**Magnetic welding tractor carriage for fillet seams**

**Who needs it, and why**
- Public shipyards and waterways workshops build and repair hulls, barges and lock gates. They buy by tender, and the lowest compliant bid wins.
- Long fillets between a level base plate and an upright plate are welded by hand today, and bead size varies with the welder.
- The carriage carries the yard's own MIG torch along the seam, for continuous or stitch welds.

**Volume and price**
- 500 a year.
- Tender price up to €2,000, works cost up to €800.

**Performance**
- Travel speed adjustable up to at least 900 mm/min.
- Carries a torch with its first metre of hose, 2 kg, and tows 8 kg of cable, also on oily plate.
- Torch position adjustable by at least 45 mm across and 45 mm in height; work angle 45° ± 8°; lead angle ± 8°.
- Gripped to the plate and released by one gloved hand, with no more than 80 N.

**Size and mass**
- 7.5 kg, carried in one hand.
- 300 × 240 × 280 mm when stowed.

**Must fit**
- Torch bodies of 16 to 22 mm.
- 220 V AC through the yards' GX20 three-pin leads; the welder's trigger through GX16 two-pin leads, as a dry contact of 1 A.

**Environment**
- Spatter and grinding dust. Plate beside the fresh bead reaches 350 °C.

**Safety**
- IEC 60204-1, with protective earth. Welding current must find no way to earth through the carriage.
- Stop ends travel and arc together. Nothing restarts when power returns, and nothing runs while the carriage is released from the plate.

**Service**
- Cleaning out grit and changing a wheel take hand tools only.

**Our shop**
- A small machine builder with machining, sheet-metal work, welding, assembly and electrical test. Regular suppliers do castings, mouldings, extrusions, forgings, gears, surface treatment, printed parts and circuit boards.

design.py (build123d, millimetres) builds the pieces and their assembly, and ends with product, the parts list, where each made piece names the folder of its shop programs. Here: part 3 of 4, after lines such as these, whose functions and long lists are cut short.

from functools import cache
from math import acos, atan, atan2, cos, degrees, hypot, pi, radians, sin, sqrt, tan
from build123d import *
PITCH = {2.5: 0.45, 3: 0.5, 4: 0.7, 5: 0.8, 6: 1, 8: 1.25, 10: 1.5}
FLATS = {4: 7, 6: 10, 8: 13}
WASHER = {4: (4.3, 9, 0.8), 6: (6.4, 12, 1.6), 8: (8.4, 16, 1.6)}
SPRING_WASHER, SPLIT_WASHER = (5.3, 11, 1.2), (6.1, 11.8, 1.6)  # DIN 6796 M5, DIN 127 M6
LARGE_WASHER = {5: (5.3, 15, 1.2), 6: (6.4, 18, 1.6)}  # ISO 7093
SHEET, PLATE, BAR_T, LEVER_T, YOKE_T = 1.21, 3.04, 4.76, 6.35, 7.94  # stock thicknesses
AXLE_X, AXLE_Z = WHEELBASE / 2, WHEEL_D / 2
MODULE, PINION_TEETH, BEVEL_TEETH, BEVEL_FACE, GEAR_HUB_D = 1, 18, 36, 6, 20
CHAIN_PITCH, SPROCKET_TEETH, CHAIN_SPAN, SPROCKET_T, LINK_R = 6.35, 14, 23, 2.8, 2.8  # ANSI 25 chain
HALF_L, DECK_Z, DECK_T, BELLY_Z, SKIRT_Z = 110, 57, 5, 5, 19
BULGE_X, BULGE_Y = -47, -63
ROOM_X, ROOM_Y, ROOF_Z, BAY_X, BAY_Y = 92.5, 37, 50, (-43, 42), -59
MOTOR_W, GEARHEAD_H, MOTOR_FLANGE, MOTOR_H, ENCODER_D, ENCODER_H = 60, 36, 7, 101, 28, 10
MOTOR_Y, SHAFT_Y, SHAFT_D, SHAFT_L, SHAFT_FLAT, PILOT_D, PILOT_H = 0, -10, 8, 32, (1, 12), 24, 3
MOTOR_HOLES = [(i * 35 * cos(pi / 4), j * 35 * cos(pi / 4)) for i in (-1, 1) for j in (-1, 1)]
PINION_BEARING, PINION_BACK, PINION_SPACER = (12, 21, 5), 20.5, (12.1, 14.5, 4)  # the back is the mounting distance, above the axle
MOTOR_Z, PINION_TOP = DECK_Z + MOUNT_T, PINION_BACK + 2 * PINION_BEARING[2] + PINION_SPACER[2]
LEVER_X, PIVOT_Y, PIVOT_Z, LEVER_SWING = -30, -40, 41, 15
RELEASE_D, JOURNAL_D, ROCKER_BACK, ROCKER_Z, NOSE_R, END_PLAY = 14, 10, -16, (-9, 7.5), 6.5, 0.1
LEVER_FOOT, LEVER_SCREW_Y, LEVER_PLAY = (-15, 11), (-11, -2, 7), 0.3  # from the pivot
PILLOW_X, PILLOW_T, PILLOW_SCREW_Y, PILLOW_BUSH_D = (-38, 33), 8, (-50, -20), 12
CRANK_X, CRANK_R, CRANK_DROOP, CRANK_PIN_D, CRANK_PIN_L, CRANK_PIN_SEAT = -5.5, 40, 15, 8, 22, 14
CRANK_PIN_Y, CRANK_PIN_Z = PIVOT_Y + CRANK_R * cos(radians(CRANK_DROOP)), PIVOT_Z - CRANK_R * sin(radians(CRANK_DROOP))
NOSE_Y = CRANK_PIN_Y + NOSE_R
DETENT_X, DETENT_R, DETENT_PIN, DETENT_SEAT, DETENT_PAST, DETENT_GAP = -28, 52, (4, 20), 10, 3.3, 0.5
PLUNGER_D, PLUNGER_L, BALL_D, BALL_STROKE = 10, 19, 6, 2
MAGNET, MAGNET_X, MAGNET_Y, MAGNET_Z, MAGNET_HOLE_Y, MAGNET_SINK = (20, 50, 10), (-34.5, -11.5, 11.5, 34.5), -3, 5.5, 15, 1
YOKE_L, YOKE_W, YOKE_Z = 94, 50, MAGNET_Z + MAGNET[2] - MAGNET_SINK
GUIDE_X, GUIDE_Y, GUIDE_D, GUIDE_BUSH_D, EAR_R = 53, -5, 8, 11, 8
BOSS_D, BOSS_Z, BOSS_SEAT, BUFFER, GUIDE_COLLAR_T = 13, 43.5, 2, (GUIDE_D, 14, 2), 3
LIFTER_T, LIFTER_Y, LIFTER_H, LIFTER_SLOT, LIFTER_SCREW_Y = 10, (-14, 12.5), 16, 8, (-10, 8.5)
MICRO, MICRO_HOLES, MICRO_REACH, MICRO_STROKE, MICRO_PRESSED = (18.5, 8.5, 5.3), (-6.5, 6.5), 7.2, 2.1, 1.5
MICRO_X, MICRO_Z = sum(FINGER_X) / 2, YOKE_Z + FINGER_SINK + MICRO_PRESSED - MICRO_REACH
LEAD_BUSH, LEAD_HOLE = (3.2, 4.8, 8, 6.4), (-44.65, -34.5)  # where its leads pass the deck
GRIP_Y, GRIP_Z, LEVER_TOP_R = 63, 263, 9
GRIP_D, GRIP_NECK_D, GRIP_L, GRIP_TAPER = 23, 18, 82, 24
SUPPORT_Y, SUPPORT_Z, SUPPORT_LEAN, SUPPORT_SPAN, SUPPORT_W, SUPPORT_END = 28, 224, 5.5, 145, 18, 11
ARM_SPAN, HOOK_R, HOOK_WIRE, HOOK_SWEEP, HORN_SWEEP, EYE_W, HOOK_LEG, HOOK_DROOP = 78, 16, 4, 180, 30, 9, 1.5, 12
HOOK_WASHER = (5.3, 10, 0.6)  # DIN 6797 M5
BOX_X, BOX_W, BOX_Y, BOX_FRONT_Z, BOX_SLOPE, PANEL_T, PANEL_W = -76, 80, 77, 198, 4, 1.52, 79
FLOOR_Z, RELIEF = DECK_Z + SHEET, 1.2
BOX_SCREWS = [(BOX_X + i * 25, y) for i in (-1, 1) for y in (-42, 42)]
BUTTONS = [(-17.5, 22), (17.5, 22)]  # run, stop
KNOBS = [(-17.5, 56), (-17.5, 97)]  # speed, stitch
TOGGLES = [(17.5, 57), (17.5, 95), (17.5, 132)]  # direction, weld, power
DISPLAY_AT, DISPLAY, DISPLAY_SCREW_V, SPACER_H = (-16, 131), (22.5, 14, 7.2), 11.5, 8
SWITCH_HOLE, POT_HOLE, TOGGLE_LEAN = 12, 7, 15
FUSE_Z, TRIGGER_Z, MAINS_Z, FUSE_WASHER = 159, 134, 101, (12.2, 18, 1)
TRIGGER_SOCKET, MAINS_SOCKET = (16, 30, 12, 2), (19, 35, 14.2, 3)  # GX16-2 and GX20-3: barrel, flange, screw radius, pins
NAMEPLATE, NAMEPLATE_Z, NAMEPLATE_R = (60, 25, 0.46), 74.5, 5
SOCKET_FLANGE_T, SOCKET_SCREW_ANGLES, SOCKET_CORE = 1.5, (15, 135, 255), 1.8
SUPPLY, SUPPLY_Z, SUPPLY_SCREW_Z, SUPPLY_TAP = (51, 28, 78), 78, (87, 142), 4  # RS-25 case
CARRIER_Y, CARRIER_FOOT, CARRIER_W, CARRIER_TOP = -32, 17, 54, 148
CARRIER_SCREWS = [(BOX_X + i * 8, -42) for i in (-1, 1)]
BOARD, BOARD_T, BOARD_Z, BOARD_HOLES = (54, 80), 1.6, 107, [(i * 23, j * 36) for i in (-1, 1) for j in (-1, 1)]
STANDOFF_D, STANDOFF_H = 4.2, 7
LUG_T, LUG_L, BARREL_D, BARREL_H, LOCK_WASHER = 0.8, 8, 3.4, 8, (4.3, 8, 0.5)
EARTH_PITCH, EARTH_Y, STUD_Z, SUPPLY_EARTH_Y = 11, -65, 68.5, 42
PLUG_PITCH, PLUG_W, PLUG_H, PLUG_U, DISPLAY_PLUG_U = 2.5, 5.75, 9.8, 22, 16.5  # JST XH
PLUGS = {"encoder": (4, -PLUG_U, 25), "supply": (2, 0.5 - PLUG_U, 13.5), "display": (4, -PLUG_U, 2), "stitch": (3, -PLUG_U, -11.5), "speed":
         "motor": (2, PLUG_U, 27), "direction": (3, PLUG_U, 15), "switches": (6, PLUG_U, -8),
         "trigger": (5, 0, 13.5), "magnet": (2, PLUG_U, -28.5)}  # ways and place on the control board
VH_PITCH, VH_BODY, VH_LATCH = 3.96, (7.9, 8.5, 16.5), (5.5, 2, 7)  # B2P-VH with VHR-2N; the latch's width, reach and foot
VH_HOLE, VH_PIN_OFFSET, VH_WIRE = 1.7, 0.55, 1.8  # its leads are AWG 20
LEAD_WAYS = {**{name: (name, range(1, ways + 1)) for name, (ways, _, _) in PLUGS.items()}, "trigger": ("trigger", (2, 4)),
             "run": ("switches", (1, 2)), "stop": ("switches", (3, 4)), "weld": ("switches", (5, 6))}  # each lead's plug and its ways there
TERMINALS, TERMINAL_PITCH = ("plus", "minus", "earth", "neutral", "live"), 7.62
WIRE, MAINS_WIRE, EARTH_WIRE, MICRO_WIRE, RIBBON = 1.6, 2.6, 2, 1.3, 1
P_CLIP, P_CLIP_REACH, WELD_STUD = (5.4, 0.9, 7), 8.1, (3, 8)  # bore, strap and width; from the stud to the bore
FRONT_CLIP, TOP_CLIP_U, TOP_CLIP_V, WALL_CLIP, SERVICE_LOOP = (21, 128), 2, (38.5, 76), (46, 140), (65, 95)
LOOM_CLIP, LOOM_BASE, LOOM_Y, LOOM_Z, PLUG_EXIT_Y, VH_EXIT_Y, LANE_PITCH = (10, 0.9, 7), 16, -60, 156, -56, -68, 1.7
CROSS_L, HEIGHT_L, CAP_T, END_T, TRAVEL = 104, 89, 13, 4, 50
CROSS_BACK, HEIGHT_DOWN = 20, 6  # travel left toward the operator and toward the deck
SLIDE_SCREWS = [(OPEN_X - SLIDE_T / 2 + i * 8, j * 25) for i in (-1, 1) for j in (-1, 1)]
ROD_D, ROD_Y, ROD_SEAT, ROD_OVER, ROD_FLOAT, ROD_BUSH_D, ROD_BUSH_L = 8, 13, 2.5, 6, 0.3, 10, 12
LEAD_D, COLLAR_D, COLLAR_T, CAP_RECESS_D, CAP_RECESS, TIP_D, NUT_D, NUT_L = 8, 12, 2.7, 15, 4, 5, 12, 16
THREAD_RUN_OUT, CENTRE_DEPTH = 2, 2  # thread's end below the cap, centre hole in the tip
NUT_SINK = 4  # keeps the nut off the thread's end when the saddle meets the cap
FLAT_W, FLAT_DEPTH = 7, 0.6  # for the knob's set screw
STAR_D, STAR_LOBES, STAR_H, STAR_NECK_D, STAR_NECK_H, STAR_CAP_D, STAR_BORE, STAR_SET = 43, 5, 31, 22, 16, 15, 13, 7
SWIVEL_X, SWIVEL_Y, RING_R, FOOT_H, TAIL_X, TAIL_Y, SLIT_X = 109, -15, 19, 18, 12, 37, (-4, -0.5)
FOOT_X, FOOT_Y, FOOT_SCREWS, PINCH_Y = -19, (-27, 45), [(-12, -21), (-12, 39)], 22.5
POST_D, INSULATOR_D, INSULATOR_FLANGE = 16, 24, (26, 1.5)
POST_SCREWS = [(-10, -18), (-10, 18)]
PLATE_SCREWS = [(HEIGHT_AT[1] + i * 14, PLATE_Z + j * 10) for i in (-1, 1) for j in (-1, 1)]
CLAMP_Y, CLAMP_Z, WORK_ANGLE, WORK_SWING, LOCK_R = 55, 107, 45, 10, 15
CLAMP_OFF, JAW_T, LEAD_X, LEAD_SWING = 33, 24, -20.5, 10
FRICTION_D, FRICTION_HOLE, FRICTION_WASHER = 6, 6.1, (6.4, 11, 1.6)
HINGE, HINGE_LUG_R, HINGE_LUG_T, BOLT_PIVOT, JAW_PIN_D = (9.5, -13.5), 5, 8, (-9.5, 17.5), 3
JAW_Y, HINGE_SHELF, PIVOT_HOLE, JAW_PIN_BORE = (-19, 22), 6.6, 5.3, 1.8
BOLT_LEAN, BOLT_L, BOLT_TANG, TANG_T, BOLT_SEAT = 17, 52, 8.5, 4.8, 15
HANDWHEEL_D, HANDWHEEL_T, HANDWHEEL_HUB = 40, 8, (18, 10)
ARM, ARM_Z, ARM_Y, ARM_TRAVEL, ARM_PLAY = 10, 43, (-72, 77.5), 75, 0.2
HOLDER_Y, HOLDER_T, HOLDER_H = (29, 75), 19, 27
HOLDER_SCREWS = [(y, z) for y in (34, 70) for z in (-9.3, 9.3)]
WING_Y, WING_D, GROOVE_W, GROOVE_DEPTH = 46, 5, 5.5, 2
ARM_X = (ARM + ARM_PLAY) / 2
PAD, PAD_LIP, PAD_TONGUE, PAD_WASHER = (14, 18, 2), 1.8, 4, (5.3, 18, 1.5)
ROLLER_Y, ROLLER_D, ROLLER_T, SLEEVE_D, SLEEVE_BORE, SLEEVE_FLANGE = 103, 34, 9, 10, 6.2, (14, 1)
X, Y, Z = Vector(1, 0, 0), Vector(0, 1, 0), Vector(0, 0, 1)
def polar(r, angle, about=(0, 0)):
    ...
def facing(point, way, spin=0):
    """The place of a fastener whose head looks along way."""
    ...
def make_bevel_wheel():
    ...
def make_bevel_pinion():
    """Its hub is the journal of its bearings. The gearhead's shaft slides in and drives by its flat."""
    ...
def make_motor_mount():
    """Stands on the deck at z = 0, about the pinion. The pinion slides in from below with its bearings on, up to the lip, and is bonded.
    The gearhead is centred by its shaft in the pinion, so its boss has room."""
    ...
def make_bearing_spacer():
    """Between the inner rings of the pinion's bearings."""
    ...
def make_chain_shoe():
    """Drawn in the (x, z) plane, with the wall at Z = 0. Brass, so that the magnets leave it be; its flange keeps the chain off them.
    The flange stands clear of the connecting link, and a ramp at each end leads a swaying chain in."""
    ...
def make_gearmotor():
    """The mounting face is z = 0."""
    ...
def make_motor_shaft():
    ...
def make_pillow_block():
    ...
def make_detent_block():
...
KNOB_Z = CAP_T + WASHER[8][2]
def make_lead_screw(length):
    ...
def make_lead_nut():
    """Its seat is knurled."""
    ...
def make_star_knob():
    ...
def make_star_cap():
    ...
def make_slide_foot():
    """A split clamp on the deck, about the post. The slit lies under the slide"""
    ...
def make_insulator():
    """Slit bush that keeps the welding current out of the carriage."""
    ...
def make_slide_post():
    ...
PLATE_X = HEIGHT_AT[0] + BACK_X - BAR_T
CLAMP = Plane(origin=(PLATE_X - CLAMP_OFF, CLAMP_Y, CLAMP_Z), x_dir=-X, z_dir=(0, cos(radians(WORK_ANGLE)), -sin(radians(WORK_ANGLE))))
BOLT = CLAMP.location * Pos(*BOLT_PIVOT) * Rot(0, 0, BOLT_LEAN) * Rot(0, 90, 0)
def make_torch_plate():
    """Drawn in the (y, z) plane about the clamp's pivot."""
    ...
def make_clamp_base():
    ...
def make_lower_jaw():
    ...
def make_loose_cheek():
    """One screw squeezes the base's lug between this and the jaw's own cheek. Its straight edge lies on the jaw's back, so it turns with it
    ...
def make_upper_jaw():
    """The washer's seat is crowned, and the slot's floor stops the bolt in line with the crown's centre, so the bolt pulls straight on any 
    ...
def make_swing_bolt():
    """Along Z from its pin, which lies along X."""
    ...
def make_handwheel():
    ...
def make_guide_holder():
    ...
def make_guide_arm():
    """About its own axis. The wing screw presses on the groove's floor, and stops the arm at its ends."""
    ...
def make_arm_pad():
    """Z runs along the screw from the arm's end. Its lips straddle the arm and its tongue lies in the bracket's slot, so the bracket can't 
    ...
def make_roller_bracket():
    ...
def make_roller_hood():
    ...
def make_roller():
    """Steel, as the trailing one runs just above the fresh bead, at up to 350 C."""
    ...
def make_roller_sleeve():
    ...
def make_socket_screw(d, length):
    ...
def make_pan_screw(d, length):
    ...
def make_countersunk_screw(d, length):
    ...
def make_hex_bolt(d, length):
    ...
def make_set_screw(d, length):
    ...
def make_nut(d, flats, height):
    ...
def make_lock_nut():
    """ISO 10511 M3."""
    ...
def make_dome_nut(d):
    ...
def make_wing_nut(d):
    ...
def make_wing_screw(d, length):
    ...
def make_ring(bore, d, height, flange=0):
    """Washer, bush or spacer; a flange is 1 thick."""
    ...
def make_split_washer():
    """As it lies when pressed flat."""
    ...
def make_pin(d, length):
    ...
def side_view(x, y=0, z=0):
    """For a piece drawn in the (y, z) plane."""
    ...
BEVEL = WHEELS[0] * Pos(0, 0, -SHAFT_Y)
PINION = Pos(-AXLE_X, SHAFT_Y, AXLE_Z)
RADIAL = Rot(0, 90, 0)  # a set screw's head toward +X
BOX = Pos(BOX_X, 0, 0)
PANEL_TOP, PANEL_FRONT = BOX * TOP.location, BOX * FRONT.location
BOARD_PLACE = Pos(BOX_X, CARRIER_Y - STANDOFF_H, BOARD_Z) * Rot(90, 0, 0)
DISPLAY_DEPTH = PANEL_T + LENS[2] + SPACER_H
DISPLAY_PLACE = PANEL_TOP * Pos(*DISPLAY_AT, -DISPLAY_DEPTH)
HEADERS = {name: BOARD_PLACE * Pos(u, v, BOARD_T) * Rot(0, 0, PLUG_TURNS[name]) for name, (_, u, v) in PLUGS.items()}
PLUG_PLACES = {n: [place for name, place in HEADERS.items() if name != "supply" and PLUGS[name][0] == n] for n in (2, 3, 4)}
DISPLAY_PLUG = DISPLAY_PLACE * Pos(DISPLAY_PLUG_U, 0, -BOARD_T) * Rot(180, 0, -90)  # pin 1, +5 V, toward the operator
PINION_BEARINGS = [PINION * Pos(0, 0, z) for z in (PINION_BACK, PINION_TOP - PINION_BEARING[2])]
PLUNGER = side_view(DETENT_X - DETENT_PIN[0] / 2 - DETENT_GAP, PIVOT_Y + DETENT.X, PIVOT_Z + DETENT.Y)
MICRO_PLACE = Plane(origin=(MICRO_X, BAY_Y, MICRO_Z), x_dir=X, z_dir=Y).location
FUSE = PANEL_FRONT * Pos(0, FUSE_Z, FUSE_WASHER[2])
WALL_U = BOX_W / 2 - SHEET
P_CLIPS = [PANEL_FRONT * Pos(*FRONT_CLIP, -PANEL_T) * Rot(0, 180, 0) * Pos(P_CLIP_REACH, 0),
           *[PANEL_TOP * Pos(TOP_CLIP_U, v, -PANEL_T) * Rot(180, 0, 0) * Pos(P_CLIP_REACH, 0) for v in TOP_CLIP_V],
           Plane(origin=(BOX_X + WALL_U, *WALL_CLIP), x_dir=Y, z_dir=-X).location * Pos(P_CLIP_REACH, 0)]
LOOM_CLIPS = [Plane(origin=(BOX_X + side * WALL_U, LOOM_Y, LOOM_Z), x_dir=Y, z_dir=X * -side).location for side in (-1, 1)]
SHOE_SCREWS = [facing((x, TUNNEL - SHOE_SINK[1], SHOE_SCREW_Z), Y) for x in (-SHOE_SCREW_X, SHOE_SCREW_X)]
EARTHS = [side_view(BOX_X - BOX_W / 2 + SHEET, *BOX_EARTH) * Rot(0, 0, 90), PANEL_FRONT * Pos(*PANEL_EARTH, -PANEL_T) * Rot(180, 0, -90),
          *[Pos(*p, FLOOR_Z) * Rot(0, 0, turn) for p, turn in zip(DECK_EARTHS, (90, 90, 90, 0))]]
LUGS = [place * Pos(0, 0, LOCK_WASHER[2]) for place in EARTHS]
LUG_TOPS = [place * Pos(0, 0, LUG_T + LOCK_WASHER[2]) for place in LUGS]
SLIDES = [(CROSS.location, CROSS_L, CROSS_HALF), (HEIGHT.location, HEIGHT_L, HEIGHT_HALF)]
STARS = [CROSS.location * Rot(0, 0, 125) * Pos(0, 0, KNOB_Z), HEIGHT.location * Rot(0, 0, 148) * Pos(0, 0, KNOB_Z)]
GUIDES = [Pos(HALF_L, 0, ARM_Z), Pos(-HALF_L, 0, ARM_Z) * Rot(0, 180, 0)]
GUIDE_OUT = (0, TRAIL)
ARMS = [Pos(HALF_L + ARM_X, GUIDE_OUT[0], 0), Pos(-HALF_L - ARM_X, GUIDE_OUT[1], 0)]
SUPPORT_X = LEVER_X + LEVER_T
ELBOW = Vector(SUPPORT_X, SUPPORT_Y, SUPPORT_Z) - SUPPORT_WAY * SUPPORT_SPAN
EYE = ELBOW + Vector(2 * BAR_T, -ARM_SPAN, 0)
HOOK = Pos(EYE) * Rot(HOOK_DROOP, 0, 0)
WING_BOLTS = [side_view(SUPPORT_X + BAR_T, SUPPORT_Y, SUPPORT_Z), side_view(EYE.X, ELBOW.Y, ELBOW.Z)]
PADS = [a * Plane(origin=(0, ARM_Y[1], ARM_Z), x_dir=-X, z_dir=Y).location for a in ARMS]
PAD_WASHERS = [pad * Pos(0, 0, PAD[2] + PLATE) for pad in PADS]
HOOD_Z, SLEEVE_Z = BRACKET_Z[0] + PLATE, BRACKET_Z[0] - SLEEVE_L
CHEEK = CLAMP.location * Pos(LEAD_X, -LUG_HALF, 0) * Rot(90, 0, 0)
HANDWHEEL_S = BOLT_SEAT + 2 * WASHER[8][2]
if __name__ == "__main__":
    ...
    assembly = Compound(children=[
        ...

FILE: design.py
        Pos(0, ROOM_Y, 0) * Rot(90, 0, 0) * make_chain_shoe(),  # Chain shoe-1
        *[place * make_ring(*WASHER[4]) for place in SHOE_SCREWS],  # Shoe washer
        *[place * Pos(0, 0, WASHER[4][2]) * make_socket_screw(4, 16) for place in SHOE_SCREWS],  # Shoe screw
        BEVEL * make_bevel_wheel(),  # Bevel wheel-1
        PINION * make_bevel_pinion(),  # Bevel pinion-1
        Pos(-AXLE_X, SHAFT_Y, DECK_Z) * make_motor_mount(),  # Motor mount-1
        *[place * make_ring(15.1, *PINION_BEARING[1:]) for place in PINION_BEARINGS],  # Pinion outer ring
        *[place * make_ring(PINION_BEARING[0], 14.8, PINION_BEARING[2]) for place in PINION_BEARINGS],  # Pinion inner ring
        PINION_BEARINGS[0] * Pos(0, 0, PINION_BEARING[2]) * make_bearing_spacer(),  # Bearing spacer-1
        Pos(-AXLE_X, MOTOR_Y, MOTOR_Z) * make_gearmotor(),  # Gearmotor-1
        Pos(-AXLE_X, SHAFT_Y, MOTOR_Z) * make_motor_shaft(),  # Gearmotor shaft-1
        *[Pos(x - AXLE_X, y + MOTOR_Y, MOTOR_Z + GEARHEAD_H + MOTOR_FLANGE) * make_socket_screw(4, 60) for x, y in MOTOR_HOLES],  # Motor screw

        side_view(PILLOW_X[0], PIVOT_Y, PIVOT_Z) * make_detent_block(),  # Detent block-1
        side_view(PILLOW_X[1], PIVOT_Y, PIVOT_Z) * make_pillow_block(),  # Pillow block-1
        *[side_view(x - PILLOW_T / 2, PIVOT_Y, PIVOT_Z) * make_ring(JOURNAL_D, PILLOW_BUSH_D, PILLOW_T) for x in PILLOW_X],  # Pillow bush
        PLUNGER * make_detent_plunger(),  # Detent plunger-1
        PLUNGER * Pos(0, 0, BALL_STROKE - BALL_D / 2) * make_detent_ball(),  # Detent ball-1
        MICRO_PLACE * make_magnet_switch(),  # Magnet switch-1
        MICRO_PLACE * facing((0, MICRO_PRESSED - MICRO_REACH, MICRO[2] / 2), Y) * make_pin(2, MICRO_REACH - MICRO_STROKE),  # Magnet switch plunger-1
        *[facing((MICRO_X + x, BULGE_Y, MICRO_Z), -Y) * make_pan_screw(3, 16) for x in MICRO_HOLES],  # Switch screw
        *[facing((MICRO_X + x, BAY_Y + MICRO[2], MICRO_Z), Y) * make_lock_nut() for x in MICRO_HOLES],  # Switch nut
        facing((*LEAD_HOLE, DECK_Z + 1), -Z) * make_ring(*LEAD_BUSH),  # Lead bush-1

        facing((DETENT_X, NOSE_Y - DETENT_SEAT, CRANK_PIN_Z), Y) * make_pin(*DETENT_PIN),  # Detent pin-1
        *[Pos(x, y, DECK_Z) * make_countersunk_screw(4, 16) for x in PILLOW_X for y in PILLOW_SCREW_Y],  # Deck screw
        side_view(0, PIVOT_Y, PIVOT_Z) * make_release_rocker(),  # Release rocker-1
        side_view(CRANK_X - CRANK_PIN_SEAT, CRANK_PIN_Y, CRANK_PIN_Z) * make_pin(CRANK_PIN_D, CRANK_PIN_L),  # Crank pin-1
        *[facing((LEVER_X + LEVER_T / 2, PIVOT_Y + y, PIVOT_Z + ROCKER_Z[0] + 4), -Z) * make_socket_screw(4, 12) for y in LEVER_SCREW_Y],  # Lever screw
        Pos(0, 0, YOKE_Z) * make_yoke(),  # Yoke-1
        side_view(0, 0, YOKE_Z + YOKE_T) * make_lifter(),  # Lifter-1
        *[facing((0, y, YOKE_Z + MAGNET_SINK), -Z) * make_countersunk_screw(4, 14) for y in LIFTER_SCREW_Y],  # Lifter screw
        *[Pos(x, MAGNET_Y, MAGNET_Z) * make_magnet() for x in MAGNET_X[::2]],  # Magnet
        *[Pos(x, MAGNET_Y, MAGNET_Z) * make_magnet() for x in MAGNET_X[1::2]],  # South magnet
        *[facing((x, y, MAGNET_Z), -Z) * make_countersunk_screw(4, 16) for x, y in MAGNET_SCREWS],  # Magnet screw
        *[Pos(x, GUIDE_Y, YOKE_Z) * make_guide_bush() for x in (-GUIDE_X, GUIDE_X)],  # Guide bush
        *[Pos(x, GUIDE_Y, YOKE_Z - BUFFER[2]) * make_guide_pin() for x in (-GUIDE_X, GUIDE_X)],  # Guide pin
        *[Pos(x, GUIDE_Y, YOKE_Z - BUFFER[2]) * make_ring(*BUFFER) for x in (-GUIDE_X, GUIDE_X)],  # Buffer
        *[facing((x, GUIDE_Y, YOKE_Z - BUFFER[2] - GUIDE_COLLAR_T), -Z) * make_socket_screw(4, 45) for x in (-GUIDE_X, GUIDE_X)],  # Guide pin screw

        side_view(LEVER_X, PIVOT_Y, PIVOT_Z) * make_lever(),  # Lever-1
        side_view(SUPPORT_X, GRIP_Y, GRIP_Z) * make_grip(),  # Grip-1
        side_view(SUPPORT_X + GRIP_L, GRIP_Y, GRIP_Z) * make_ring(8.4, 20, 2),  # Grip washer-1
        side_view(SUPPORT_X + GRIP_L + 2, GRIP_Y, GRIP_Z) * make_socket_screw(8, 100),  # Grip bolt-1
        facing((LEVER_X, GRIP_Y, GRIP_Z), -X) * make_nut(8, FLATS[8], 4),  # Grip nut-1
        facing((LEVER_X - 4, GRIP_Y, GRIP_Z), -X) * make_dome_nut(8),  # Grip dome nut-1
        side_view(SUPPORT_X, SUPPORT_Y, SUPPORT_Z) * Rot(0, 0, -SUPPORT_LEAN) * make_support_bar(),  # Support bar-1
        side_view(SUPPORT_X + BAR_T, ELBOW.Y, ELBOW.Z) * make_support_arm(),  # Support arm-1
        facing((LEVER_X, SUPPORT_Y, SUPPORT_Z), -X) * make_hex_bolt(6, 22),  # Support bolt-1
        facing(ELBOW, -X) * make_countersunk_screw(6, 20),  # Elbow screw-1
        *[place * make_ring(*LARGE_WASHER[6]) for place in WING_BOLTS],  # Support washer
        *[place * Pos(0, 0, LARGE_WASHER[6][2]) * make_split_washer() for place in WING_BOLTS],  # Split washer
        *[place * Pos(0, 0, LARGE_WASHER[6][2] + SPLIT_WASHER[2]) * Rot(0, 0, 45) * make_wing_nut(6) for place in WING_BOLTS],  # Wing nut
        HOOK * side_view(0) * make_hook_eye(),  # Hook eye-1
        HOOK * Plane(origin=(BAR_T / 2, -EYE_W / 2, 0), x_dir=-Y, z_dir=Z).location * make_hook(HOOK_SWEEP),  # Hook-1
        HOOK * Plane(origin=(BAR_T / 2, EYE_W / 2, 0), x_dir=Y, z_dir=-Z).location * make_hook(HORN_SWEEP),  # Hook horn-1
        side_view(EYE.X + BAR_T, EYE.Y, EYE.Z) * make_ring(*HOOK_WASHER),  # Hook washer-1
        side_view(EYE.X + BAR_T + HOOK_WASHER[2], EYE.Y, EYE.Z) * make_socket_screw(5, 10),  # Hook screw-1

        BOX * make_box_side(1),  # Box inner side-1
        BOX * make_box_side(-1),  # Box outer side-1
        Pos(BOX_X, BOX_Y, 0) * Rot(90, 0, 0) * make_box_back(),  # Box back-1
        Pos(BOX_X, 0, DECK_Z) * make_box_floor(),  # Box floor-1
        *[Pos(x, y, FLOOR_Z + SHEET) * make_socket_screw(4, 10) for x, y in BOX_SCREWS + CARRIER_SCREWS],  # Box screw
        *[place * Pos(0, 0, -t) * make_pin(4, 10) for place, t in zip(EARTHS, (SHEET, PANEL_T))],  # Earth stud
        *[place * make_earth_lug() for place in LUGS],  # Earth lug
        *[place * Pos(0, 0, z) * make_ring(*LOCK_WASHER) for place in LUGS for z in (-LOCK_WASHER[2], LUG_T)],  # Lock washer
        *[top * make_nut(4, FLATS[4], 3.2) for top in LUG_TOPS[:2]],  # Earth nut
        *[top * make_pan_screw(4, 8) for top in LUG_TOPS[2:]],  # Earth screw
        *[place * make_pin(*WELD_STUD) for place in P_CLIPS[:3]],  # Panel stud
        P_CLIPS[3] * make_pin(*WELD_STUD),  # Wall stud-1
        *[place * make_mains_clip() for place in P_CLIPS],  # Mains clip
        *[place * Pos(0, 0, 2 * P_CLIP[1]) * make_lock_nut() for place in P_CLIPS],  # Clip nut
        *[place * make_loom_clip() for place in LOOM_CLIPS],  # Loom clip
        Pos(BOX_X, BOX_Y - SHEET, SUPPLY_Z) * make_supply(),  # Power supply-1
        *[facing((BOX_X, BOX_Y, z), Y) * make_pan_screw(3, 4) for z in SUPPLY_SCREW_Z],  # Supply screw
        BOX * make_board_carrier(),  # Board carrier-1
        *[BOARD_PLACE * Pos(*p, -STANDOFF_H) * make_ring(3, STANDOFF_D, STANDOFF_H) for p in BOARD_HOLES],  # Standoff
        BOARD_PLACE * make_control_board(),  # Control board-1
        *[BOARD_PLACE * Pos(*p, BOARD_T) * make_pan_screw(3, 6) for p in BOARD_HOLES],  # Board screw
        *[place * make_plug(2) for place in PLUG_PLACES[2]],  # Two-way plug
        *[place * make_plug(3) for place in PLUG_PLACES[3]],  # Three-way plug
        *[place * make_plug(4) for place in (*PLUG_PLACES[4], DISPLAY_PLUG)],  # Four-way plug
        HEADERS["trigger"] * make_plug(5),  # Five-way plug-1
        HEADERS["switches"] * make_plug(6),  # Six-way plug-1
        HEADERS["supply"] * make_supply_plug(),  # Supply plug-1
        BOX * make_panel(),  # Panel-1
        PANEL_FRONT * Pos(0, NAMEPLATE_Z) * make_nameplate(),  # Nameplate-1
        *[place * Pos(*p) * make_pan_screw(2.9, 6.5) for place, points in ((PANEL_TOP, TOP_SCREWS), (PANEL_FRONT, FRONT_SCREWS)) for p in points],  # Panel screw
        PANEL_TOP * Pos(*BUTTONS[0]) * make_button(),  # Run button-1
        PANEL_TOP * Pos(*BUTTONS[1]) * make_button(),  # Stop button-1
        PANEL_TOP * Pos(*BUTTONS[0]) * make_plunger(),  # Run plunger-1
        PANEL_TOP * Pos(*BUTTONS[1]) * make_plunger(),  # Stop plunger-1
        *[place * Pos(*p, -PANEL_T - 2) * make_nut(SWITCH_HOLE, 14, 2) for place, p in ((PANEL_TOP, BUTTONS[0]), (PANEL_TOP, BUTTONS[1]), (PANEL_FRONT, (0, FUSE_Z)))],  # Panel nut
        PANEL_TOP * Pos(*TOGGLES[0]) * make_toggle(),  # Direction switch-1
        PANEL_TOP * Pos(*TOGGLES[1]) * make_toggle(),  # Weld switch-1
        PANEL_TOP * Pos(*TOGGLES[2]) * make_toggle(),  # Power switch-1
        *[PANEL_TOP * Pos(*p) * make_boot() for p in TOGGLES],  # Switch boot
        *[PANEL_TOP * Pos(*p) * Rot(0, 0, -90) * make_pot() for p in KNOBS],  # Potentiometer
        *[PANEL_TOP * Pos(*p) * make_pot_shaft() for p in KNOBS],  # Potentiometer shaft
        *[PANEL_TOP * Pos(*p) * make_nut(POT_HOLE, 10, 2) for p in KNOBS],  # Potentiometer nut
        *[PANEL_TOP * Pos(*p) * Rot(0, 0, 135) * make_knob() for p in KNOBS],  # Knob
        DISPLAY_PLACE * Pos(0, 0, -BOARD_T) * make_display_board(),  # Display board-1
        DISPLAY_PLACE * make_display(),  # Display-1
        DISPLAY_PLACE * Pos(0, 0, SPACER_H) * make_display_lens(),  # Display lens-1
        *[PANEL_TOP * Pos(*p, -DISPLAY_DEPTH) * make_ring(2.7, 4.5, SPACER_H) for p in DISPLAY_SCREWS],  # Display spacer
        *[PANEL_TOP * Pos(*p) * make_pan_screw(2.5, 16) for p in DISPLAY_SCREWS],  # Display screw
        *[PANEL_TOP * Pos(*p, -DISPLAY_DEPTH - BOARD_T - 2) * make_nut(2.5, 5, 2) for p in DISPLAY_SCREWS],  # Display nut
        PANEL_FRONT * Pos(0, FUSE_Z) * make_ring(*FUSE_WASHER),  # Fuse washer-1
        FUSE * make_fuse_holder(),  # Fuse holder-1
        FUSE * Pos(0, 0, -14) * make_pin(5, 20),  # Fuse-1
        FUSE * make_fuse_cap(),  # Fuse cap-1
        PANEL_FRONT * Pos(0, TRIGGER_Z) * make_socket(*TRIGGER_SOCKET),  # Trigger socket-1
        PANEL_FRONT * Pos(0, MAINS_Z) * make_socket(*MAINS_SOCKET),  # Mains socket-1
        *[PANEL_FRONT * Pos(*p, SOCKET_FLANGE_T) * make_pan_screw(2.2, 6.5) for p in SOCKET_SCREWS],  # Socket screw

        SWIVEL * make_slide_foot(),  # Slide foot-1
        *[SWIVEL * Pos(*p, FOOT_H - 8) * make_socket_screw(5, 20) for p in FOOT_SCREWS],  # Foot screw
        SWIVEL * Pos(TAIL_X, PINCH_Y, FOOT_H / 2) * RADIAL * make_socket_screw(6, 30),  # Pinch screw-1
        SWIVEL * Pos(0, 0, FOOT_H) * Rot(0, 0, -50) * make_insulator(),  # Insulator-1
        SWIVEL * Pos(0, 0, FOOT_H + INSULATOR_FLANGE[1]) * make_slide_post(),  # Slide post-1
        *[SWIVEL * facing((*p, FOOT_H + INSULATOR_FLANGE[1] + 5), -Z) * make_socket_screw(5, 12) for p in POST_SCREWS],  # Post screw
        CROSS.location * make_cross_body(),  # Cross slide body-1
        HEIGHT.location * make_height_body(),  # Height slide body-1
        *[s * make_slide_cap() for s, _, _ in SLIDES],  # Slide cap
        *[s * Pos(*p, CAP_T - 5) * make_socket_screw(4, 16) for s, _, _ in SLIDES for p in SLIDE_SCREWS],  # Cap screw
        *[s * Pos(0, 0, -length) * make_end_plate() for s, length, _ in SLIDES],  # End plate
        *[s * facing((*p, -length - END_T), -Z) * make_pan_screw(4, 12) for s, length, _ in SLIDES for p in SLIDE_SCREWS],  # End screw
        *[CROSS.location * Pos(0, y, -CROSS_L - ROD_SEAT) * make_pin(ROD_D, CROSS_L + ROD_OVER) for y in (-ROD_Y, ROD_Y)],  # Cross rod
        *[HEIGHT.location * Pos(0, y, -HEIGHT_L - ROD_SEAT) * make_pin(ROD_D, HEIGHT_L + ROD_OVER) for y in (-ROD_Y, ROD_Y)],  # Height rod
        Pos(SADDLE_AT) * make_saddle(),  # Saddle-1
        *[s * Pos(0, y, z) * make_ring(ROD_D + 0.04, ROD_BUSH_D, ROD_BUSH_L) for s, _, (a, b) in SLIDES for z in (a, b - ROD_BUSH_L) for y in (-ROD_Y, ROD_Y)],  # Rod bush
        *[s * Pos(0, 0, half[1] - NUT_SINK) * make_lead_nut() for s, _, half in SLIDES],  # Lead nut
        STARS[0] * Pos(0, 0, -KNOB_Z) * make_lead_screw(CROSS_L),  # Cross screw-1
        STARS[1] * Pos(0, 0, -KNOB_Z) * make_lead_screw(HEIGHT_L),  # Height screw-1
        *[s * Pos(0, 0, CAP_RECESS - 1) * make_ring(LEAD_D, ROD_BUSH_D, CAP_T - CAP_RECESS + 1, 14) for s, _, _ in SLIDES],  # Cap bush
        *[s * Pos(0, 0, CAP_T) * make_ring(*WASHER[8]) for s, _, _ in SLIDES],  # Thrust washer
        *[s * make_star_knob() for s in STARS],  # Star knob
        *[s * make_star_cap() for s in STARS],  # Star knob cap
        *[s * Pos(LEAD_D / 2 - FLAT_DEPTH + 6, 0, STAR_SET) * RADIAL * make_set_screw(4, 6) for s in STARS],  # Knob set screw

        side_view(PLATE_X, CLAMP_Y, CLAMP_Z) * make_torch_plate(),  # Torch plate-1
        *[facing((PLATE_X, y, z), -X) * make_ring(*WASHER[6]) for y, z in PLATE_SCREWS],  # Plate washer
        *[facing((PLATE_X - WASHER[6][2], y, z), -X) * make_socket_screw(6, 14) for y, z in PLATE_SCREWS],  # Plate screw
        CLAMP.location * make_clamp_base(),  # Clamp base-1
        *[CLAMP.location * facing((-CLAMP_OFF - BAR_T, y, 0), -X) * make_ring(*SPRING_WASHER) for y in (0, LOCK_R)],  # Angle washer
        *[CLAMP.location * facing((-CLAMP_OFF - BAR_T - SPRING_WASHER[2], y, 0), -X) * make_socket_screw(5, 12) for y in (0, LOCK_R)],  # Angle screw
        CLAMP.location * make_lower_jaw(),  # Lower jaw-1
        CHEEK * make_loose_cheek(),  # Loose cheek-1
        CHEEK * Pos(0, 0, PLATE) * make_ring(*FRICTION_WASHER),  # Friction washer-1
        CHEEK * Pos(0, 0, PLATE + FRICTION_WASHER[2]) * make_socket_screw(FRICTION_D, 35),  # Friction screw-1
        CLAMP.location * make_upper_jaw(),  # Upper jaw-1
        *[CLAMP.location * Pos(*p, -JAW_T / 2) * make_ring(JAW_PIN_BORE, JAW_PIN_D, JAW_T) for p in (HINGE, BOLT_PIVOT)],  # Jaw pin
        BOLT * make_swing_bolt(),  # Swing bolt-1
        *[BOLT * Pos(0, 0, BOLT_SEAT + k * WASHER[8][2]) * make_ring(*WASHER[8]) for k in range(2)],  # Clamp washer
        BOLT * Pos(0, 0, HANDWHEEL_S) * make_handwheel(),  # Handwheel-1

        *[g * make_guide_holder() for g in GUIDES],  # Guide holder
        *[g * Pos(HOLDER_T - 4, y, z) * RADIAL * make_socket_screw(3, 20) for g in GUIDES for y, z in HOLDER_SCREWS],  # Holder screw
        *[g * Pos(ARM_X + ARM / 2 - GROOVE_DEPTH + 12, WING_Y, 0) * RADIAL * Rot(0, 0, 100) * make_wing_screw(WING_D, 12) for g in GUIDES],  # Wing screw
        *[g * Pos(ARM_X, out, 0) * make_guide_arm() for g, out in zip(GUIDES, GUIDE_OUT)],  # Guide arm
        *[place * make_arm_pad() for place in PADS],  # Arm pad
        *[a * make_roller_bracket() for a in ARMS],  # Roller bracket
        *[place * make_ring(*PAD_WASHER) for place in PAD_WASHERS],  # Insulating washer
        *[place * Pos(0, 0, PAD_WASHER[2]) * make_ring(*LARGE_WASHER[5]) for place in PAD_WASHERS],  # Bracket washer
        *[place * Pos(0, 0, PAD_WASHER[2] + LARGE_WASHER[5][2]) * make_ring(*SPRING_WASHER) for place in PAD_WASHERS],  # Bracket spring washer
        *[place * Pos(0, 0, PAD_WASHER[2] + LARGE_WASHER[5][2] + SPRING_WASHER[2]) * make_socket_screw(5, 16) for place in PAD_WASHERS],  # Bracket screw
        *[a * Pos(0, ROLLER_Y, HOOD_Z) * make_roller_hood() for a in ARMS],  # Roller hood
        *[a * Pos(0, ROLLER_Y, SLEEVE_Z) * make_roller_sleeve() for a in ARMS],  # Roller sleeve
        *[a * Pos(0, ROLLER_Y, SLEEVE_Z + 0.1) * make_roller() for a in ARMS],  # Roller
        *[a * facing((0, ROLLER_Y, SLEEVE_Z), -Z) * make_ring(*WASHER[6]) for a in ARMS],  # Roller washer
        *[a * facing((0, ROLLER_Y, SLEEVE_Z - WASHER[6][2]), -Z) * make_hex_bolt(6, 22) for a in ARMS],  # Roller bolt
        *[a * Pos(0, ROLLER_Y, HOOD_Z + SHEET) * make_dome_nut(6) for a in ARMS],  # Roller nut
    ])

    def copies(name, *numbers):
        return [f"{name}-{n}" for n in numbers]

    def run(name, first, last):
        return copies(name, *range(first, last + 1))

    def made(folder, material, finish, *threads):
        return {"folder": folder, "material": material, "finish": finish, **({"threads": list(threads)} if threads else {})}

    def bought(name, finish, material, grams, *threads):
        return {"bought": name, "finish": finish, "material": material, "grams": grams, **({"threads": list(threads)} if threads else {})}

    def standard(name, finish="zinc steel"):
        return {"bought": name, "finish": finish}

    def thread(male, d, start, end, pitch=None):
        return {"male": male, "d": d, "pitch": pitch or PITCH[d], "from": start, "to": end}

    def put(names, way=None, travel=40):
        return {"put": [names] if isinstance(names, str) else names, **({"from": way, "travel": travel} if way else {})}

    def group(name, *steps):
        return {"group": name, "steps": list(steps)}

    def joint(name, kind, on_body, at, axis, span=None, **more):
        return {"name": name, "type": kind, "on": on_body, "moves": name, "at": at, "axis": axis, **({"range": span} if span else {}), **more}

    def stop(name, at, *between):
        return {"joint": name, "at": at, "between": between}

    def clamp_point(x, y):
        return CLAMP.from_local_coords((x, y, 0))

    AL, STEEL, DC01, BRASS, STAINLESS = "aluminium 6061-T6", "mild steel S235", "steel DC01", "brass C360", "stainless steel 303"
    HARD_AL, S355 = "aluminium 7075-T6", "structural steel S355"
    BLACK, YELLOW, SILVER, GOLD = "blackened steel", "#cfc267 yellow zinc steel", "aluminium", "#d2a455 anodised aluminium"
    BEARING = "ball bearing 6000-2RS-NR 10 x 26 x 8 with snap ring"
    THIN_BEARING = "ball bearing 6801-2RS C3 12 x 21 x 5"
    MICRO_SWITCH = "sealed microswitch D2HW, IP67, pin plunger, normally open, 24 V 1 A, with leads"
    GEARMOTOR = "DC gear motor 24 V 15 W 1800 rpm, 60 frame, 120:1, 3 N m, shaft 8 x 32 with flat, with Hall encoder"
    BALL_PLUNGER = "ball plunger M10 x 19, ball 6, stroke 2, heavy spring 66 to 100 N, with locking patch"
    RUN, STOP = "push button 12 mm, momentary, normally open, 3 A", "push button 12 mm, momentary, normally closed, 3 A"
    POT, STAR, FUSE_HOLDER = "potentiometer 10 k, 16 mm, knurled 6 mm shaft", "star knob 43 mm, brass hub with bore 8, snap-in cap", "panel fuse holder 5 x 20, 250 V 6 A, tabs 2.8"
    BUSH_THREAD = thread(True, SWITCH_HOLE, (0, 0, 0), (0, 0, -9), 0.75)
    TOGGLE_THREAD = thread(True, SWITCH_HOLE, (0, 0, -PANEL_T), (0, 0, 5), 0.75)
    STUD_THREAD = thread(True, WELD_STUD[0], (0, 0, 0), (0, 0, WELD_STUD[1]))
    UP, OUT = TOP.z_dir, -Y
    BOLT_WAY = Plane(BOLT).z_dir
    TURN = 360 / PITCH[LEAD_D]  # degrees of knob for each millimetre
    UNFOLDED = -150  # the cable support at work
    SLACKENED = 22 * TURN  # the handwheel lets the largest torch go
    CROSS_RANGE, HEIGHT_RANGE = (-CROSS_BACK, TRAVEL - CROSS_BACK), (-HEIGHT_DOWN, TRAVEL - HEIGHT_DOWN)
    ARM_RANGES = [(-out, ARM_TRAVEL - out) for out in GUIDE_OUT]
    TOP_SPEED, GEARHEAD_TORQUE, BEVEL_EFFICIENCY, MAGNET_PULL, TORCH_KG = 990, 3, 0.9, 390, 2  # mm a minute, N m, share, N, kg
    AXLE_TORQUE, HAND, HOSE = GEARHEAD_TORQUE * BEVEL_TEETH / PINION_TEETH * BEVEL_EFFICIENCY, 150, 15  # N m, N on the grip, N on the hook
    ENDS = (("right", 1, X), ("left", 2, -X))

    MAGNETS = run("Magnet", 1, 2) + run("South magnet", 1, 2)
    BRACKET_STACK = ("Arm pad", "Roller bracket", "Insulating washer", "Bracket washer", "Bracket spring washer", "Bracket screw")
    BOARD_PLUGS = run("Two-way plug", 1, 2) + run("Three-way plug", 1, 3) + run("Four-way plug", 1, 2) + ["Five-way plug-1", "Six-way plug-1", "Supply plug-1"]

    def lead(d, colour, *corners):
        """A lead through these corners, each rounded to three diameters or more."""
        p = [Vector(c) for c in corners]
        ways = [(b - a).normalized() for a, b in zip(p, p[1:])]
        through = [(p[0], ways[0])]
        for q, u, v in zip(p[1:], ways, ways[1:]):
            reach = 3.15 * d * tan(radians(u.get_angle(v)) / 2)
            through += [(q - u * reach, u), (q + v * reach, v)]
        return {"d": d, "finish": f"{colour} plastic", "through": [["frame", q, way] for q, way in (*through, (p[-1], ways[-1]))]}

    def pins(name):
        """The places of a lead's cores, in half steps from its middle."""
        cores = len(LEAD_WAYS[name][1])
        return range(1 - cores, cores, 2)

    def plug(name, pin):
        header, ways = LEAD_WAYS[name]
        pitch, height = (VH_PITCH, VH_BODY[2]) if name == "supply" else (PLUG_PITCH, PLUG_H)
        return (HEADERS[header] * Pos((ways[pins(name).index(pin)] - (PLUGS[header][0] + 1) / 2) * pitch, 0, height)).position

    def box_point(u, y, z):
        return Vector(BOX_X + u, y, z)

    def under(u, v, depth):
        """A point under the top panel."""
        return (PANEL_TOP * Pos(u, v, -depth)).position

    def out_of(name, pin):
        """Straight out of a plug on the board."""
        start = plug(name, pin)
        return start, Vector(start.X, VH_EXIT_Y if name == "supply" else PLUG_EXIT_Y, start.Z)

    def loom(name, pin):
        """From a plug aside to its lane on the wall, and up through the clip to the height at which it turns away."""
        (lane, height), (start, turn) = LANES[name], out_of(name, pin)
        side, step = 1 if start.X > BOX_X else -1, pin * (VH_WIRE if name == "supply" else RIBBON if len(pins(name)) > 2 else WIRE) * 0.55
        foot = box_point(side * (LOOM_U + lane * LANE_PITCH), LOOM_Y + step, start.Z + 10)
        return start, turn, foot, Vector(foot.X, foot.Y, height - step)

    def to_tab(name, pin, tab):
        """Along the wall, across, and up to a tab."""
        *way, top = loom(name, pin)
        return *way, top, Vector(top.X, tab.Y, top.Z), Vector(tab.X, tab.Y, top.Z), tab

    def to_face(name, pin, y, end):
        """Along the wall to y, across, and along Y into its end."""
        *way, top = loom(name, pin)
        return *way, top, Vector(top.X, y, top.Z), Vector(end.X, y, end.Z), end

    def terminal(name, reach=0):
        """The mouth of a terminal of the supply, or a point in front of it."""
        return box_point((TERMINALS.index(name) - 2) * TERMINAL_PITCH, BOX_Y - SHEET - SUPPLY[1] + 3 - reach, SUPPLY_Z + SUPPLY[2] + 4)

    def socket_pin(size, z, angle):
        return (PANEL_FRONT * Pos(*polar(size[0] / 4.8, angle, (0, z)), -12)).position

    def lug(k):
        """The mouth of an earth lug's barrel."""
        return (LUGS[k] * Pos(LUG_L, 0, BARREL_H)).position

    def rise(k, z):
        return Vector(lug(k).X, lug(k).Y, z)

    def button_tab(k, pin, side):
        """The front or back edge of a button's tab."""
        return under(BUTTONS[k][0] + 3 * pin, BUTTONS[k][1] + 1.4 * side, 23 + pin * side)

    def up_the_front(angle, side, top):
        """From the side of an inlet's pin, and up through the clip on the front panel."""
        start, u, y = socket_pin(MAINS_SOCKET, MAINS_Z, angle) + (1.2, -1.5, 0), FRONT_CLIP[0] + side * MAINS_WIRE / 2, CLIP_DEPTH - BOX_Y
        return start, box_point(u, y + 2, start.Z), box_point(u, y, FRONT_CLIP[1] - 6), box_point(u, y, top)

    def along_the_top(side, first):
        """Through both clips under the top panel."""
        return [under(TOP_CLIP_U + side * MAINS_WIRE / 2, v, CLIP_DEPTH) for v in (first, TOP_CLIP_V[1] + 12)]

    def service_loop(name, side, top):
        """Hangs beside the supply, so that the panel lifts off, and comes back through the clip on the wall to its terminal."""
        step, u, front = side * MAINS_WIRE / 2, WALL_U - P_CLIP[0] / 2 - P_CLIP[1], terminal(name, 10 + side * MAINS_WIRE / 2)
        hang = [box_point(u - 5.5 - 1.5 * step, SERVICE_LOOP[0] + step, z) for z in (top, SERVICE_LOOP[1] - step)]
        back = [box_point(u, WALL_CLIP[0] - step, z) for z in (SERVICE_LOOP[1] - step, WALL_CLIP[1] + 6)]
        return *hang, *back, box_point(u, front.Y, front.Z), front, terminal(name)

    # Each plug's lane in its clip, from the inside outward, and the height at which its leads turn away
    LANES = {"encoder": (-2, 171), "supply": (-1, 166), "display": (0, 177), "stitch": (1, 182), "speed": (2, 186),
             "direction": (-1.5, 169), "weld": (-0.5, 172.5), "stop": (0.5, 176.5), "run": (1.5, 176.5)}
    LOOM_U, CLIP_DEPTH = WALL_U - LOOM_CLIP[0] / 2 - LOOM_CLIP[1], PANEL_T + P_CLIP[0] / 2 + P_CLIP[1]
    TAB_DEPTH, POT_DEPTH, (POWER_U, POWER_V) = PANEL_T + 23, PANEL_T + 3, TOGGLES[2]
    FUSE_IN, FUSE_OUT = (FUSE * Pos(3.3, 0, -24)).position, (FUSE * Pos(-3, 1.4, -24)).position
    POWER_IN, POWER_OUT = under(POWER_U - 2.4, POWER_V - 9, TAB_DEPTH - 1.5), under(POWER_U + 2.4, POWER_V, TAB_DEPTH - 1.5)
    EARTH_PIN = socket_pin(MAINS_SOCKET, MAINS_Z, 210)
    ZERO_LINK = [terminal(name, reach) + (aside, 0, 2.3) for name, reach, aside in (("minus", 0, -1.4), ("minus", 5.2, -1.4), ("earth", 5.2, 1.4), ("earth", 0, 1.4))]
    LEADS = [
        lead(MAINS_WIRE, "brown", *up_the_front(90, -1, FRONT_CLIP[1] + 12), FUSE_IN + (1.5, 0, -6), FUSE_IN),
        lead(MAINS_WIRE, "brown", FUSE_OUT, *along_the_top(1, BUTTONS[0][1] + 2), under(TOP_CLIP_U + 2, POWER_V - 22, TAB_DEPTH - 1.5), POWER_IN),
        lead(MAINS_WIRE, "brown", POWER_OUT, *service_loop("live", -1, POWER_OUT.Z)),
        lead(MAINS_WIRE, "blue", *up_the_front(330, 1, FRONT_CLIP[1] + 22), *along_the_top(-1, CLIP_DEPTH), under(TOP_CLIP_U - 1, POWER_V - 20, TAB_DEPTH + 5),
             *service_loop("neutral", 1, POWER_OUT.Z - 9)),
        lead(EARTH_WIRE, "green", EARTH_PIN, EARTH_PIN + Y * 7, rise(3, STUD_Z + LUG_L), lug(3)),
        *[lead(EARTH_WIRE, "green", lug(k), rise(k, STUD_Z + LUG_L), lug(stud)) for k, stud in ((2, 0), (4, 1))],
        lead(EARTH_WIRE, "green", lug(5), rise(5, terminal("earth").Z), terminal("earth")),
        lead(WIRE, "green", *ZERO_LINK),
        *[lead(VH_WIRE, colour, *to_face("supply", pin, terminal(name, 8 + pin).Y, terminal(name))) for name, pin, colour in (("plus", -1, "red"), ("minus", 1, "black"))],
        *[lead(RIBBON, "grey", *way, Vector(way[-1].X, MOTOR_Y, way[-1].Z), Vector(-AXLE_X - ENCODER_D / 2, MOTOR_Y, way[-1].Z))
          for pin in pins("encoder") for way in [loom("encoder", pin)]],
        *[lead(RIBBON, "grey", *to_tab("display", pin, (DISPLAY_PLUG * Pos(pin * PLUG_PITCH / 2, 0, PLUG_H)).position)) for pin in pins("display")],
        *[lead(RIBBON, "grey", *to_tab(name, pin, under(KNOBS[k][0] + 2.5 * pin, KNOBS[k][1] - 11, POT_DEPTH))) for name, k in (("stitch", 1), ("speed", 0)) for pin in pins(name)],
        *[lead(RIBBON, "grey", *to_tab("direction", pin, under(TOGGLES[0][0], TOGGLES[0][1] + 4.5 * pin, TAB_DEPTH))) for pin in pins("direction")],
        *[lead(WIRE, "yellow", *to_tab("weld", pin, under(TOGGLES[1][0], TOGGLES[1][1] - 4.5 + 4.5 * pin, TAB_DEPTH))) for pin in pins("weld")],
        *[lead(WIRE, "red", *loom("stop", pin), button_tab(1, pin, -1)) for pin in pins("stop")],
        *[lead(WIRE, "orange", *to_face("run", pin, BUTTONS[0][1] - BOX_Y + 14 - pin, button_tab(0, pin, 1))) for pin in pins("run")],
        *[lead(WIRE, colour, start, turn, top, Vector(top.X, MOTOR_Y - sqrt((MOTOR_W / 2 - 0.5) ** 2 - (top.X + AXLE_X) ** 2), top.Z))
          for pin, colour in ((-1, "red"), (1, "black")) for start, turn in [out_of("motor", pin)] for top in [Vector(turn.X, turn.Y, CARRIER_TOP + 4)]],
        *[lead(MICRO_WIRE, "black", (MICRO_X - MICRO[0] / 2, front, z), (-34, front, z), (-34, LEAD_HOLE[1], z), (x, LEAD_HOLE[1], z),
               (x, LEAD_HOLE[1], STUD_Z), (x, y, STUD_Z), (end.X, y, end.Z), end)
          for pin in pins("magnet") for front, z in [(BAY_Y + MICRO[2] / 2, MICRO_Z - 0.7 * pin)] for x, y, end in [(LEAD_HOLE[0] - 0.7 * pin, PLUG_EXIT_Y - 1 + pin, plug("magnet", pin))]],
        *[lead(WIRE, "white", plug("trigger", pin), plug("trigger", pin) - Y * 7.5, end + Y * 7, end)
          for pin in pins("trigger") for end in [socket_pin(TRIGGER_SOCKET, TRIGGER_Z, 90 - 90 * pin)]],
    ]

    def axle_body(n):
        wheels = [f"{name}-{k}" for name in ("Bearing inner ring", "Wheel key", "Wheel hub", "Tyre", "Wheel washer", "Wheel screw") for k in (2 * n - 1, 2 * n)]
        return [f"Axle-{n}", f"Sprocket-{n}", f"Gear key-{n + 1}", f"Axle spacer-{n + 1}", *wheels]

    def earth_steps(n, way, last):
        return [put(c, way, 15) for c in (f"Lock washer-{2 * n - 1}", f"Earth lug-{n}", f"Lock washer-{2 * n}", last)]

    def slide_steps(n, body, rods, screw, slide):
        """Closes one channel round the saddle."""
        return [put(copies(rods, 1, 2), slide.z_dir, 130), put(f"{screw}-1", slide.z_dir, 130), put(f"{body}-1", -slide.x_dir),
                put(f"End plate-{n}", -slide.z_dir), put(run("End screw", 4 * n - 3, 4 * n), -slide.z_dir),
                group(f"cap {n}", put(f"Slide cap-{n}"), put(f"Cap bush-{n}", -slide.z_dir)), put(f"@cap {n}", slide.z_dir),
                put(run("Cap screw", 4 * n - 3, 4 * n), slide.z_dir), put(f"Thrust washer-{n}", slide.z_dir),
                put(copies("Star knob", n) + copies("Star knob cap", n), slide.z_dir), put(f"Knob set screw-{n}", Plane(STARS[n - 1]).x_dir)]

    product = {
        "name": "Magnetic welding carriage",
        "yearly": 500,
        "pieces": {
            "Chassis": made("chassis", AL, SILVER),
            "Bottom cover": made("bottom_cover", "stainless steel 304", "stainless steel"),
            "Slot seal": made("slot_seal", "silicone", "grey rubber"),
            "Heat shield": made("heat_shield", DC01, YELLOW),
            "Axle": made("axle", STAINLESS, "stainless steel"),
            "Axle spacer": made("axle_spacer", AL, SILVER),
            "Long spacer": made("long_spacer", AL, SILVER),
            "Chain shoe": made("chain_shoe", BRASS, "brass"),
            "Motor mount": made("motor_mount", AL, SILVER),
            "Bearing spacer": made("bearing_spacer", STAINLESS, "stainless steel"),
            "Wheel hub": made("wheel_hub", AL, SILVER),
            "Tyre": made("tyre", "rubber EPDM", "black rubber"),
            "Pillow block": made("pillow_block", AL, SILVER),
            "Detent block": made("detent_block", AL, SILVER),
            "Release rocker": made("release_rocker", HARD_AL, SILVER),
            "Yoke": made("yoke", STEEL, "zinc steel"),
            "Lifter": made("lifter", BRASS, "brass"),
            "Guide bush": made("guide_bush", "phosphor bronze", "bronze"),
            "Guide pin": made("guide_pin", STAINLESS, "stainless steel"),
            "Lever": made("lever", HARD_AL, "#2b2b30 anodised aluminium"),
            "Support bar": made("support_bar", AL, "#2b2b30 anodised aluminium"),
            "Support arm": made("support_arm", AL, "#2b2b30 anodised aluminium"),
            "Hook eye": made("hook_eye", S355, YELLOW),
            "Hook": made("hook", S355, YELLOW),
            "Hook horn": made("hook_horn", S355, YELLOW),
            "Box inner side": made("box_inner_side", "aluminium 5052-H32", "#2b2b30 paint"),
            "Box outer side": made("box_outer_side", "aluminium 5052-H32", "#2b2b30 paint"),
            "Box back": made("box_back", "aluminium 5052-H32", "#2b2b30 paint"),
            "Box floor": made("box_floor", "aluminium 5052-H32", SILVER),
            "Panel": made("panel", "aluminium 5052-H32", SILVER),
            "Nameplate": made("nameplate", "aluminium 5052-H32", "#2b2b30 anodised aluminium"),
            "Display lens": made("display_lens", "acrylic", "clear"),
            "Board carrier": made("board_carrier", "aluminium 5052-H32", SILVER),
            "Control board": made("control_board", "FR4", "green plastic"),
            "Display board": made("display_board", "FR4", "green plastic"),
            "Slide foot": made("slide_foot", AL, SILVER),
            "Insulator": made("insulator", "phenolic laminate", "#b08a68 plastic"),
            "Slide post": made("slide_post", AL, SILVER),
            "Cross slide body": made("cross_slide_body", AL, SILVER),
            "Height slide body": made("height_slide_body", AL, SILVER),
            "Slide cap": made("slide_cap", AL, SILVER),
            "End plate": made("end_plate", AL, SILVER),
            "Saddle": made("saddle", AL, "#2b2b30 anodised aluminium"),
            "Cross screw": made("cross_screw", "free-cutting steel 11SMnPb30", BLACK, thread(True, LEAD_D, (0, 0, -THREAD_RUN_OUT), (0, 0, 0.5 - CROSS_L))),
            "Height screw": made("height_screw", "free-cutting steel 11SMnPb30", BLACK, thread(True, LEAD_D, (0, 0, -THREAD_RUN_OUT), (0, 0, 0.5 - HEIGHT_L))),
            "Lead nut": made("lead_nut", BRASS, "brass", thread(False, LEAD_D, (0, 0, 0), (0, 0, -NUT_L))),
            "Torch plate": made("torch_plate", AL, "#2b2b30 anodised aluminium"),
            "Clamp base": made("clamp_base", AL, GOLD),
            "Lower jaw": made("lower_jaw", HARD_AL, GOLD),
            "Loose cheek": made("loose_cheek", "stainless steel 304", "stainless steel"),
            "Upper jaw": made("upper_jaw", HARD_AL, GOLD),
            "Swing bolt": made("swing_bolt", "free-cutting steel 11SMnPb30", "zinc steel", thread(True, 8, (0, 0, BOLT_SEAT), (0, 0, BOLT_L))),
            "Guide holder": made("guide_holder", AL, SILVER),
            "Guide arm": made("guide_arm", AL, SILVER),
            "Arm pad": made("arm_pad", "phenolic laminate", "black plastic"),
            "Roller bracket": made("roller_bracket", STEEL, BLACK),
            "Roller hood": made("roller_hood", DC01, YELLOW),
            "Roller": made("roller", "steel C45", BLACK),
            "Roller sleeve": made("roller_sleeve", BRASS, "brass"),

            "Gearmotor": bought(GEARMOTOR, "dark grey paint", "aluminium", 1050),
            "Gearmotor shaft": bought(GEARMOTOR, "steel", "steel", 20),
            "Bevel wheel": bought(f"bevel gear module 1, {BEVEL_TEETH} teeth, hardened, bore 10 with keyway 3", "steel", "hardened steel", 44),
            "Bevel pinion": bought(f"bevel pinion module 1, {PINION_TEETH} teeth, hardened, ground hub 12, D bore 8", "steel", "hardened steel", 12),
            "Sprocket": bought(f"sprocket ANSI 25, {SPROCKET_TEETH} teeth, bore 10 with keyway 3", BLACK, "steel", 32),
            "Chain": bought(f"roller chain ANSI 25, {2 * CHAIN_SPAN + SPROCKET_TEETH} links", "steel", "steel", 55),
            "Bearing outer ring": bought(BEARING, "steel", "bearing steel", 14),
            "Bearing inner ring": bought(BEARING, "steel", "bearing steel", 6),
            "Pinion outer ring": bought(THIN_BEARING, "steel", "bearing steel", 4),
            "Pinion inner ring": bought(THIN_BEARING, "steel", "bearing steel", 2),
            "Gear key": bought("parallel key DIN 6885 A 3 x 3 x 12", "steel", "steel", 0.8),
            "Wheel key": bought("parallel key DIN 6885 A 2 x 2 x 10", "steel", "steel", 0.3),
            "Wheel screw": bought("pan head screw ISO 7045 M4 x 8 with locking patch DIN 267-28", "zinc steel", "steel", 1.5, thread(True, 4, (0, 0, 0), (0, 0, -8))),
            "Wheel washer": bought("conical spring washer 4.3 x 14 x 1.5", "zinc steel", "spring steel", 1.6),
            **{name: bought("conical spring washer DIN 6796 M5", "zinc steel", "spring steel", 0.7) for name in ("Angle washer", "Bracket spring washer")},
            "Bracket washer": bought("large washer ISO 7093 M5", "zinc steel", "steel", 1.5),
            "Insulating washer": bought("insulating washer 5.3 x 18 x 1.5, phenolic laminate", "black plastic", "phenolic laminate", 0.5),
            "Support washer": bought("large washer ISO 7093 M6", "zinc steel", "steel", 2.8),
            "Split washer": bought("split spring washer DIN 127 B M6", "zinc steel", "spring steel", 0.8),
            "Friction washer": bought("small washer ISO 7092 M6", "zinc steel", "steel", 0.8),
            **{name: bought(f"neodymium block magnet N45SH 50 x 20 x 10, two countersunk holes, {pole} pole at the countersinks", "nickel", "neodymium", 71)
               for name, pole in (("Magnet", "north"), ("South magnet", "south"))},
            "Magnet screw": bought("countersunk screw ISO 10642 M4 x 16, stainless A4", "stainless steel", "stainless steel 316", 1.7, thread(True, 4, (0, 0, -2.5), (0, 0, -16))),
            "Buffer": bought("polyurethane washer 8 x 14 x 2, 95 Shore A", "black rubber", "TPU", 0.25),
            "Detent plunger": bought(BALL_PLUNGER, BLACK, "steel", 6, thread(True, PLUNGER_D, (0, 0, 0), (0, 0, -PLUNGER_L))),
            "Detent ball": bought(BALL_PLUNGER, "steel", "hardened steel", 0.9),
            "Detent pin": bought("hardened dowel pin ISO 8734 4 m6 x 20", "steel", "hardened steel", 2),
            "Magnet switch": bought(MICRO_SWITCH, "black plastic", "PBT-GF30", 2),
            "Magnet switch plunger": bought(MICRO_SWITCH, "grey plastic", "acetal (POM)", 0.1),
            "Lead bush": bought("flanged nylon cable bush 3.2 x 4.8 x 8", "black plastic", "PA6", 0.1),
            "Pillow bush": bought("wrapped bronze bush ISO 3547 10 x 12 x 8", "bronze", "bronze", 2),
            "Rod bush": bought("wrapped bronze bush ISO 3547 8 x 10 x 12", "bronze", "bronze", 2.4),
            "Cap bush": bought("flanged bronze bush 8 x 10 x 10", "bronze", "bronze", 2.6),
            "Cross rod": bought("hardened ground shaft 8 h6 x 110", "chrome", "hardened steel", 43),
            "Height rod": bought("hardened ground shaft 8 h6 x 95", "chrome", "hardened steel", 37),
            "Crank pin": bought("hardened dowel pin ISO 8734 8 m6 x 22", "steel", "hardened steel", 8.6),
            "Jaw pin": bought("heavy spring pin ISO 8752 3 x 24", BLACK, "spring steel", 0.8),
            "Grip": bought("cylindrical handle 23 x 82 for M8", "black plastic", "bakelite", 38),
            "Grip washer": bought("washer 8.4 x 20 x 2", "zinc steel", "steel", 4),
            "Star knob": bought(STAR, "#26262b plastic", "PA6", 26, thread(False, 4, (LEAD_D / 2, 0, STAR_SET), (STAR_NECK_D / 2, 0, STAR_SET))),
            "Star knob cap": bought(STAR, "#1c3fd0 plastic", "PA6", 0.5),
            "Handwheel": bought("knurled handwheel nut M8, 40 mm", "#26262b plastic", "bakelite", 20, thread(False, 8, (0, 0, 0), (0, 0, HANDWHEEL_HUB[1] + HANDWHEEL_T))),
            "Wing screw": bought("wing screw DIN 316 M5 x 12", "zinc steel", "steel", 6, thread(True, WING_D, (0, 0, 0), (0, 0, -12))),
            "Power supply": bought("enclosed power supply RS-25-24, 220 V AC to 24 V DC 26 W, with terminal cover", "zinc steel", "steel", 200,
                                   *[thread(False, 3, (0, 0, z - SUPPLY_Z), (0, -SUPPLY_TAP, z - SUPPLY_Z)) for z in SUPPLY_SCREW_Z]),
            "Run button": bought(RUN, "#1c2fc0 plastic", "PA6", 5, BUSH_THREAD),
            "Run plunger": bought(RUN, "black plastic", "PA6", 1),
            "Stop button": bought(STOP, "#e0303c plastic", "PA6", 5, BUSH_THREAD),
            "Stop plunger": bought(STOP, "black plastic", "PA6", 1),
            "Panel nut": bought("panel nut M12 x 0.75", "nickel", "brass", 1, thread(False, SWITCH_HOLE, (0, 0, 0), (0, 0, 2), 0.75)),
            "Direction switch": bought("toggle switch 12 mm, on-off-on, 250 V 6 A", "black plastic", "bakelite", 18, TOGGLE_THREAD),
            "Weld switch": bought("toggle switch 12 mm, on-off, 250 V 6 A", "black plastic", "bakelite", 18, TOGGLE_THREAD),
            "Power switch": bought("mains toggle switch 12 mm, on-off, 250 V 6 A, tabs 4.8", "black plastic", "bakelite", 18, TOGGLE_THREAD),
            "Switch boot": bought("sealing boot with nut M12 x 0.75", "black rubber", "silicone", 4, thread(False, SWITCH_HOLE, (0, 0, 0), (0, 0, 5.5), 0.75)),
            "Potentiometer": bought(POT, "zinc steel", "steel", 6, thread(True, POT_HOLE, (0, 0, -PANEL_T), (0, 0, 4.5), 0.75)),
            "Potentiometer shaft": bought(POT, SILVER, "aluminium", 1.5),
            "Potentiometer nut": bought("panel nut M7 x 0.75", "nickel", "brass", 0.7, thread(False, POT_HOLE, (0, 0, 0), (0, 0, 2), 0.75)),
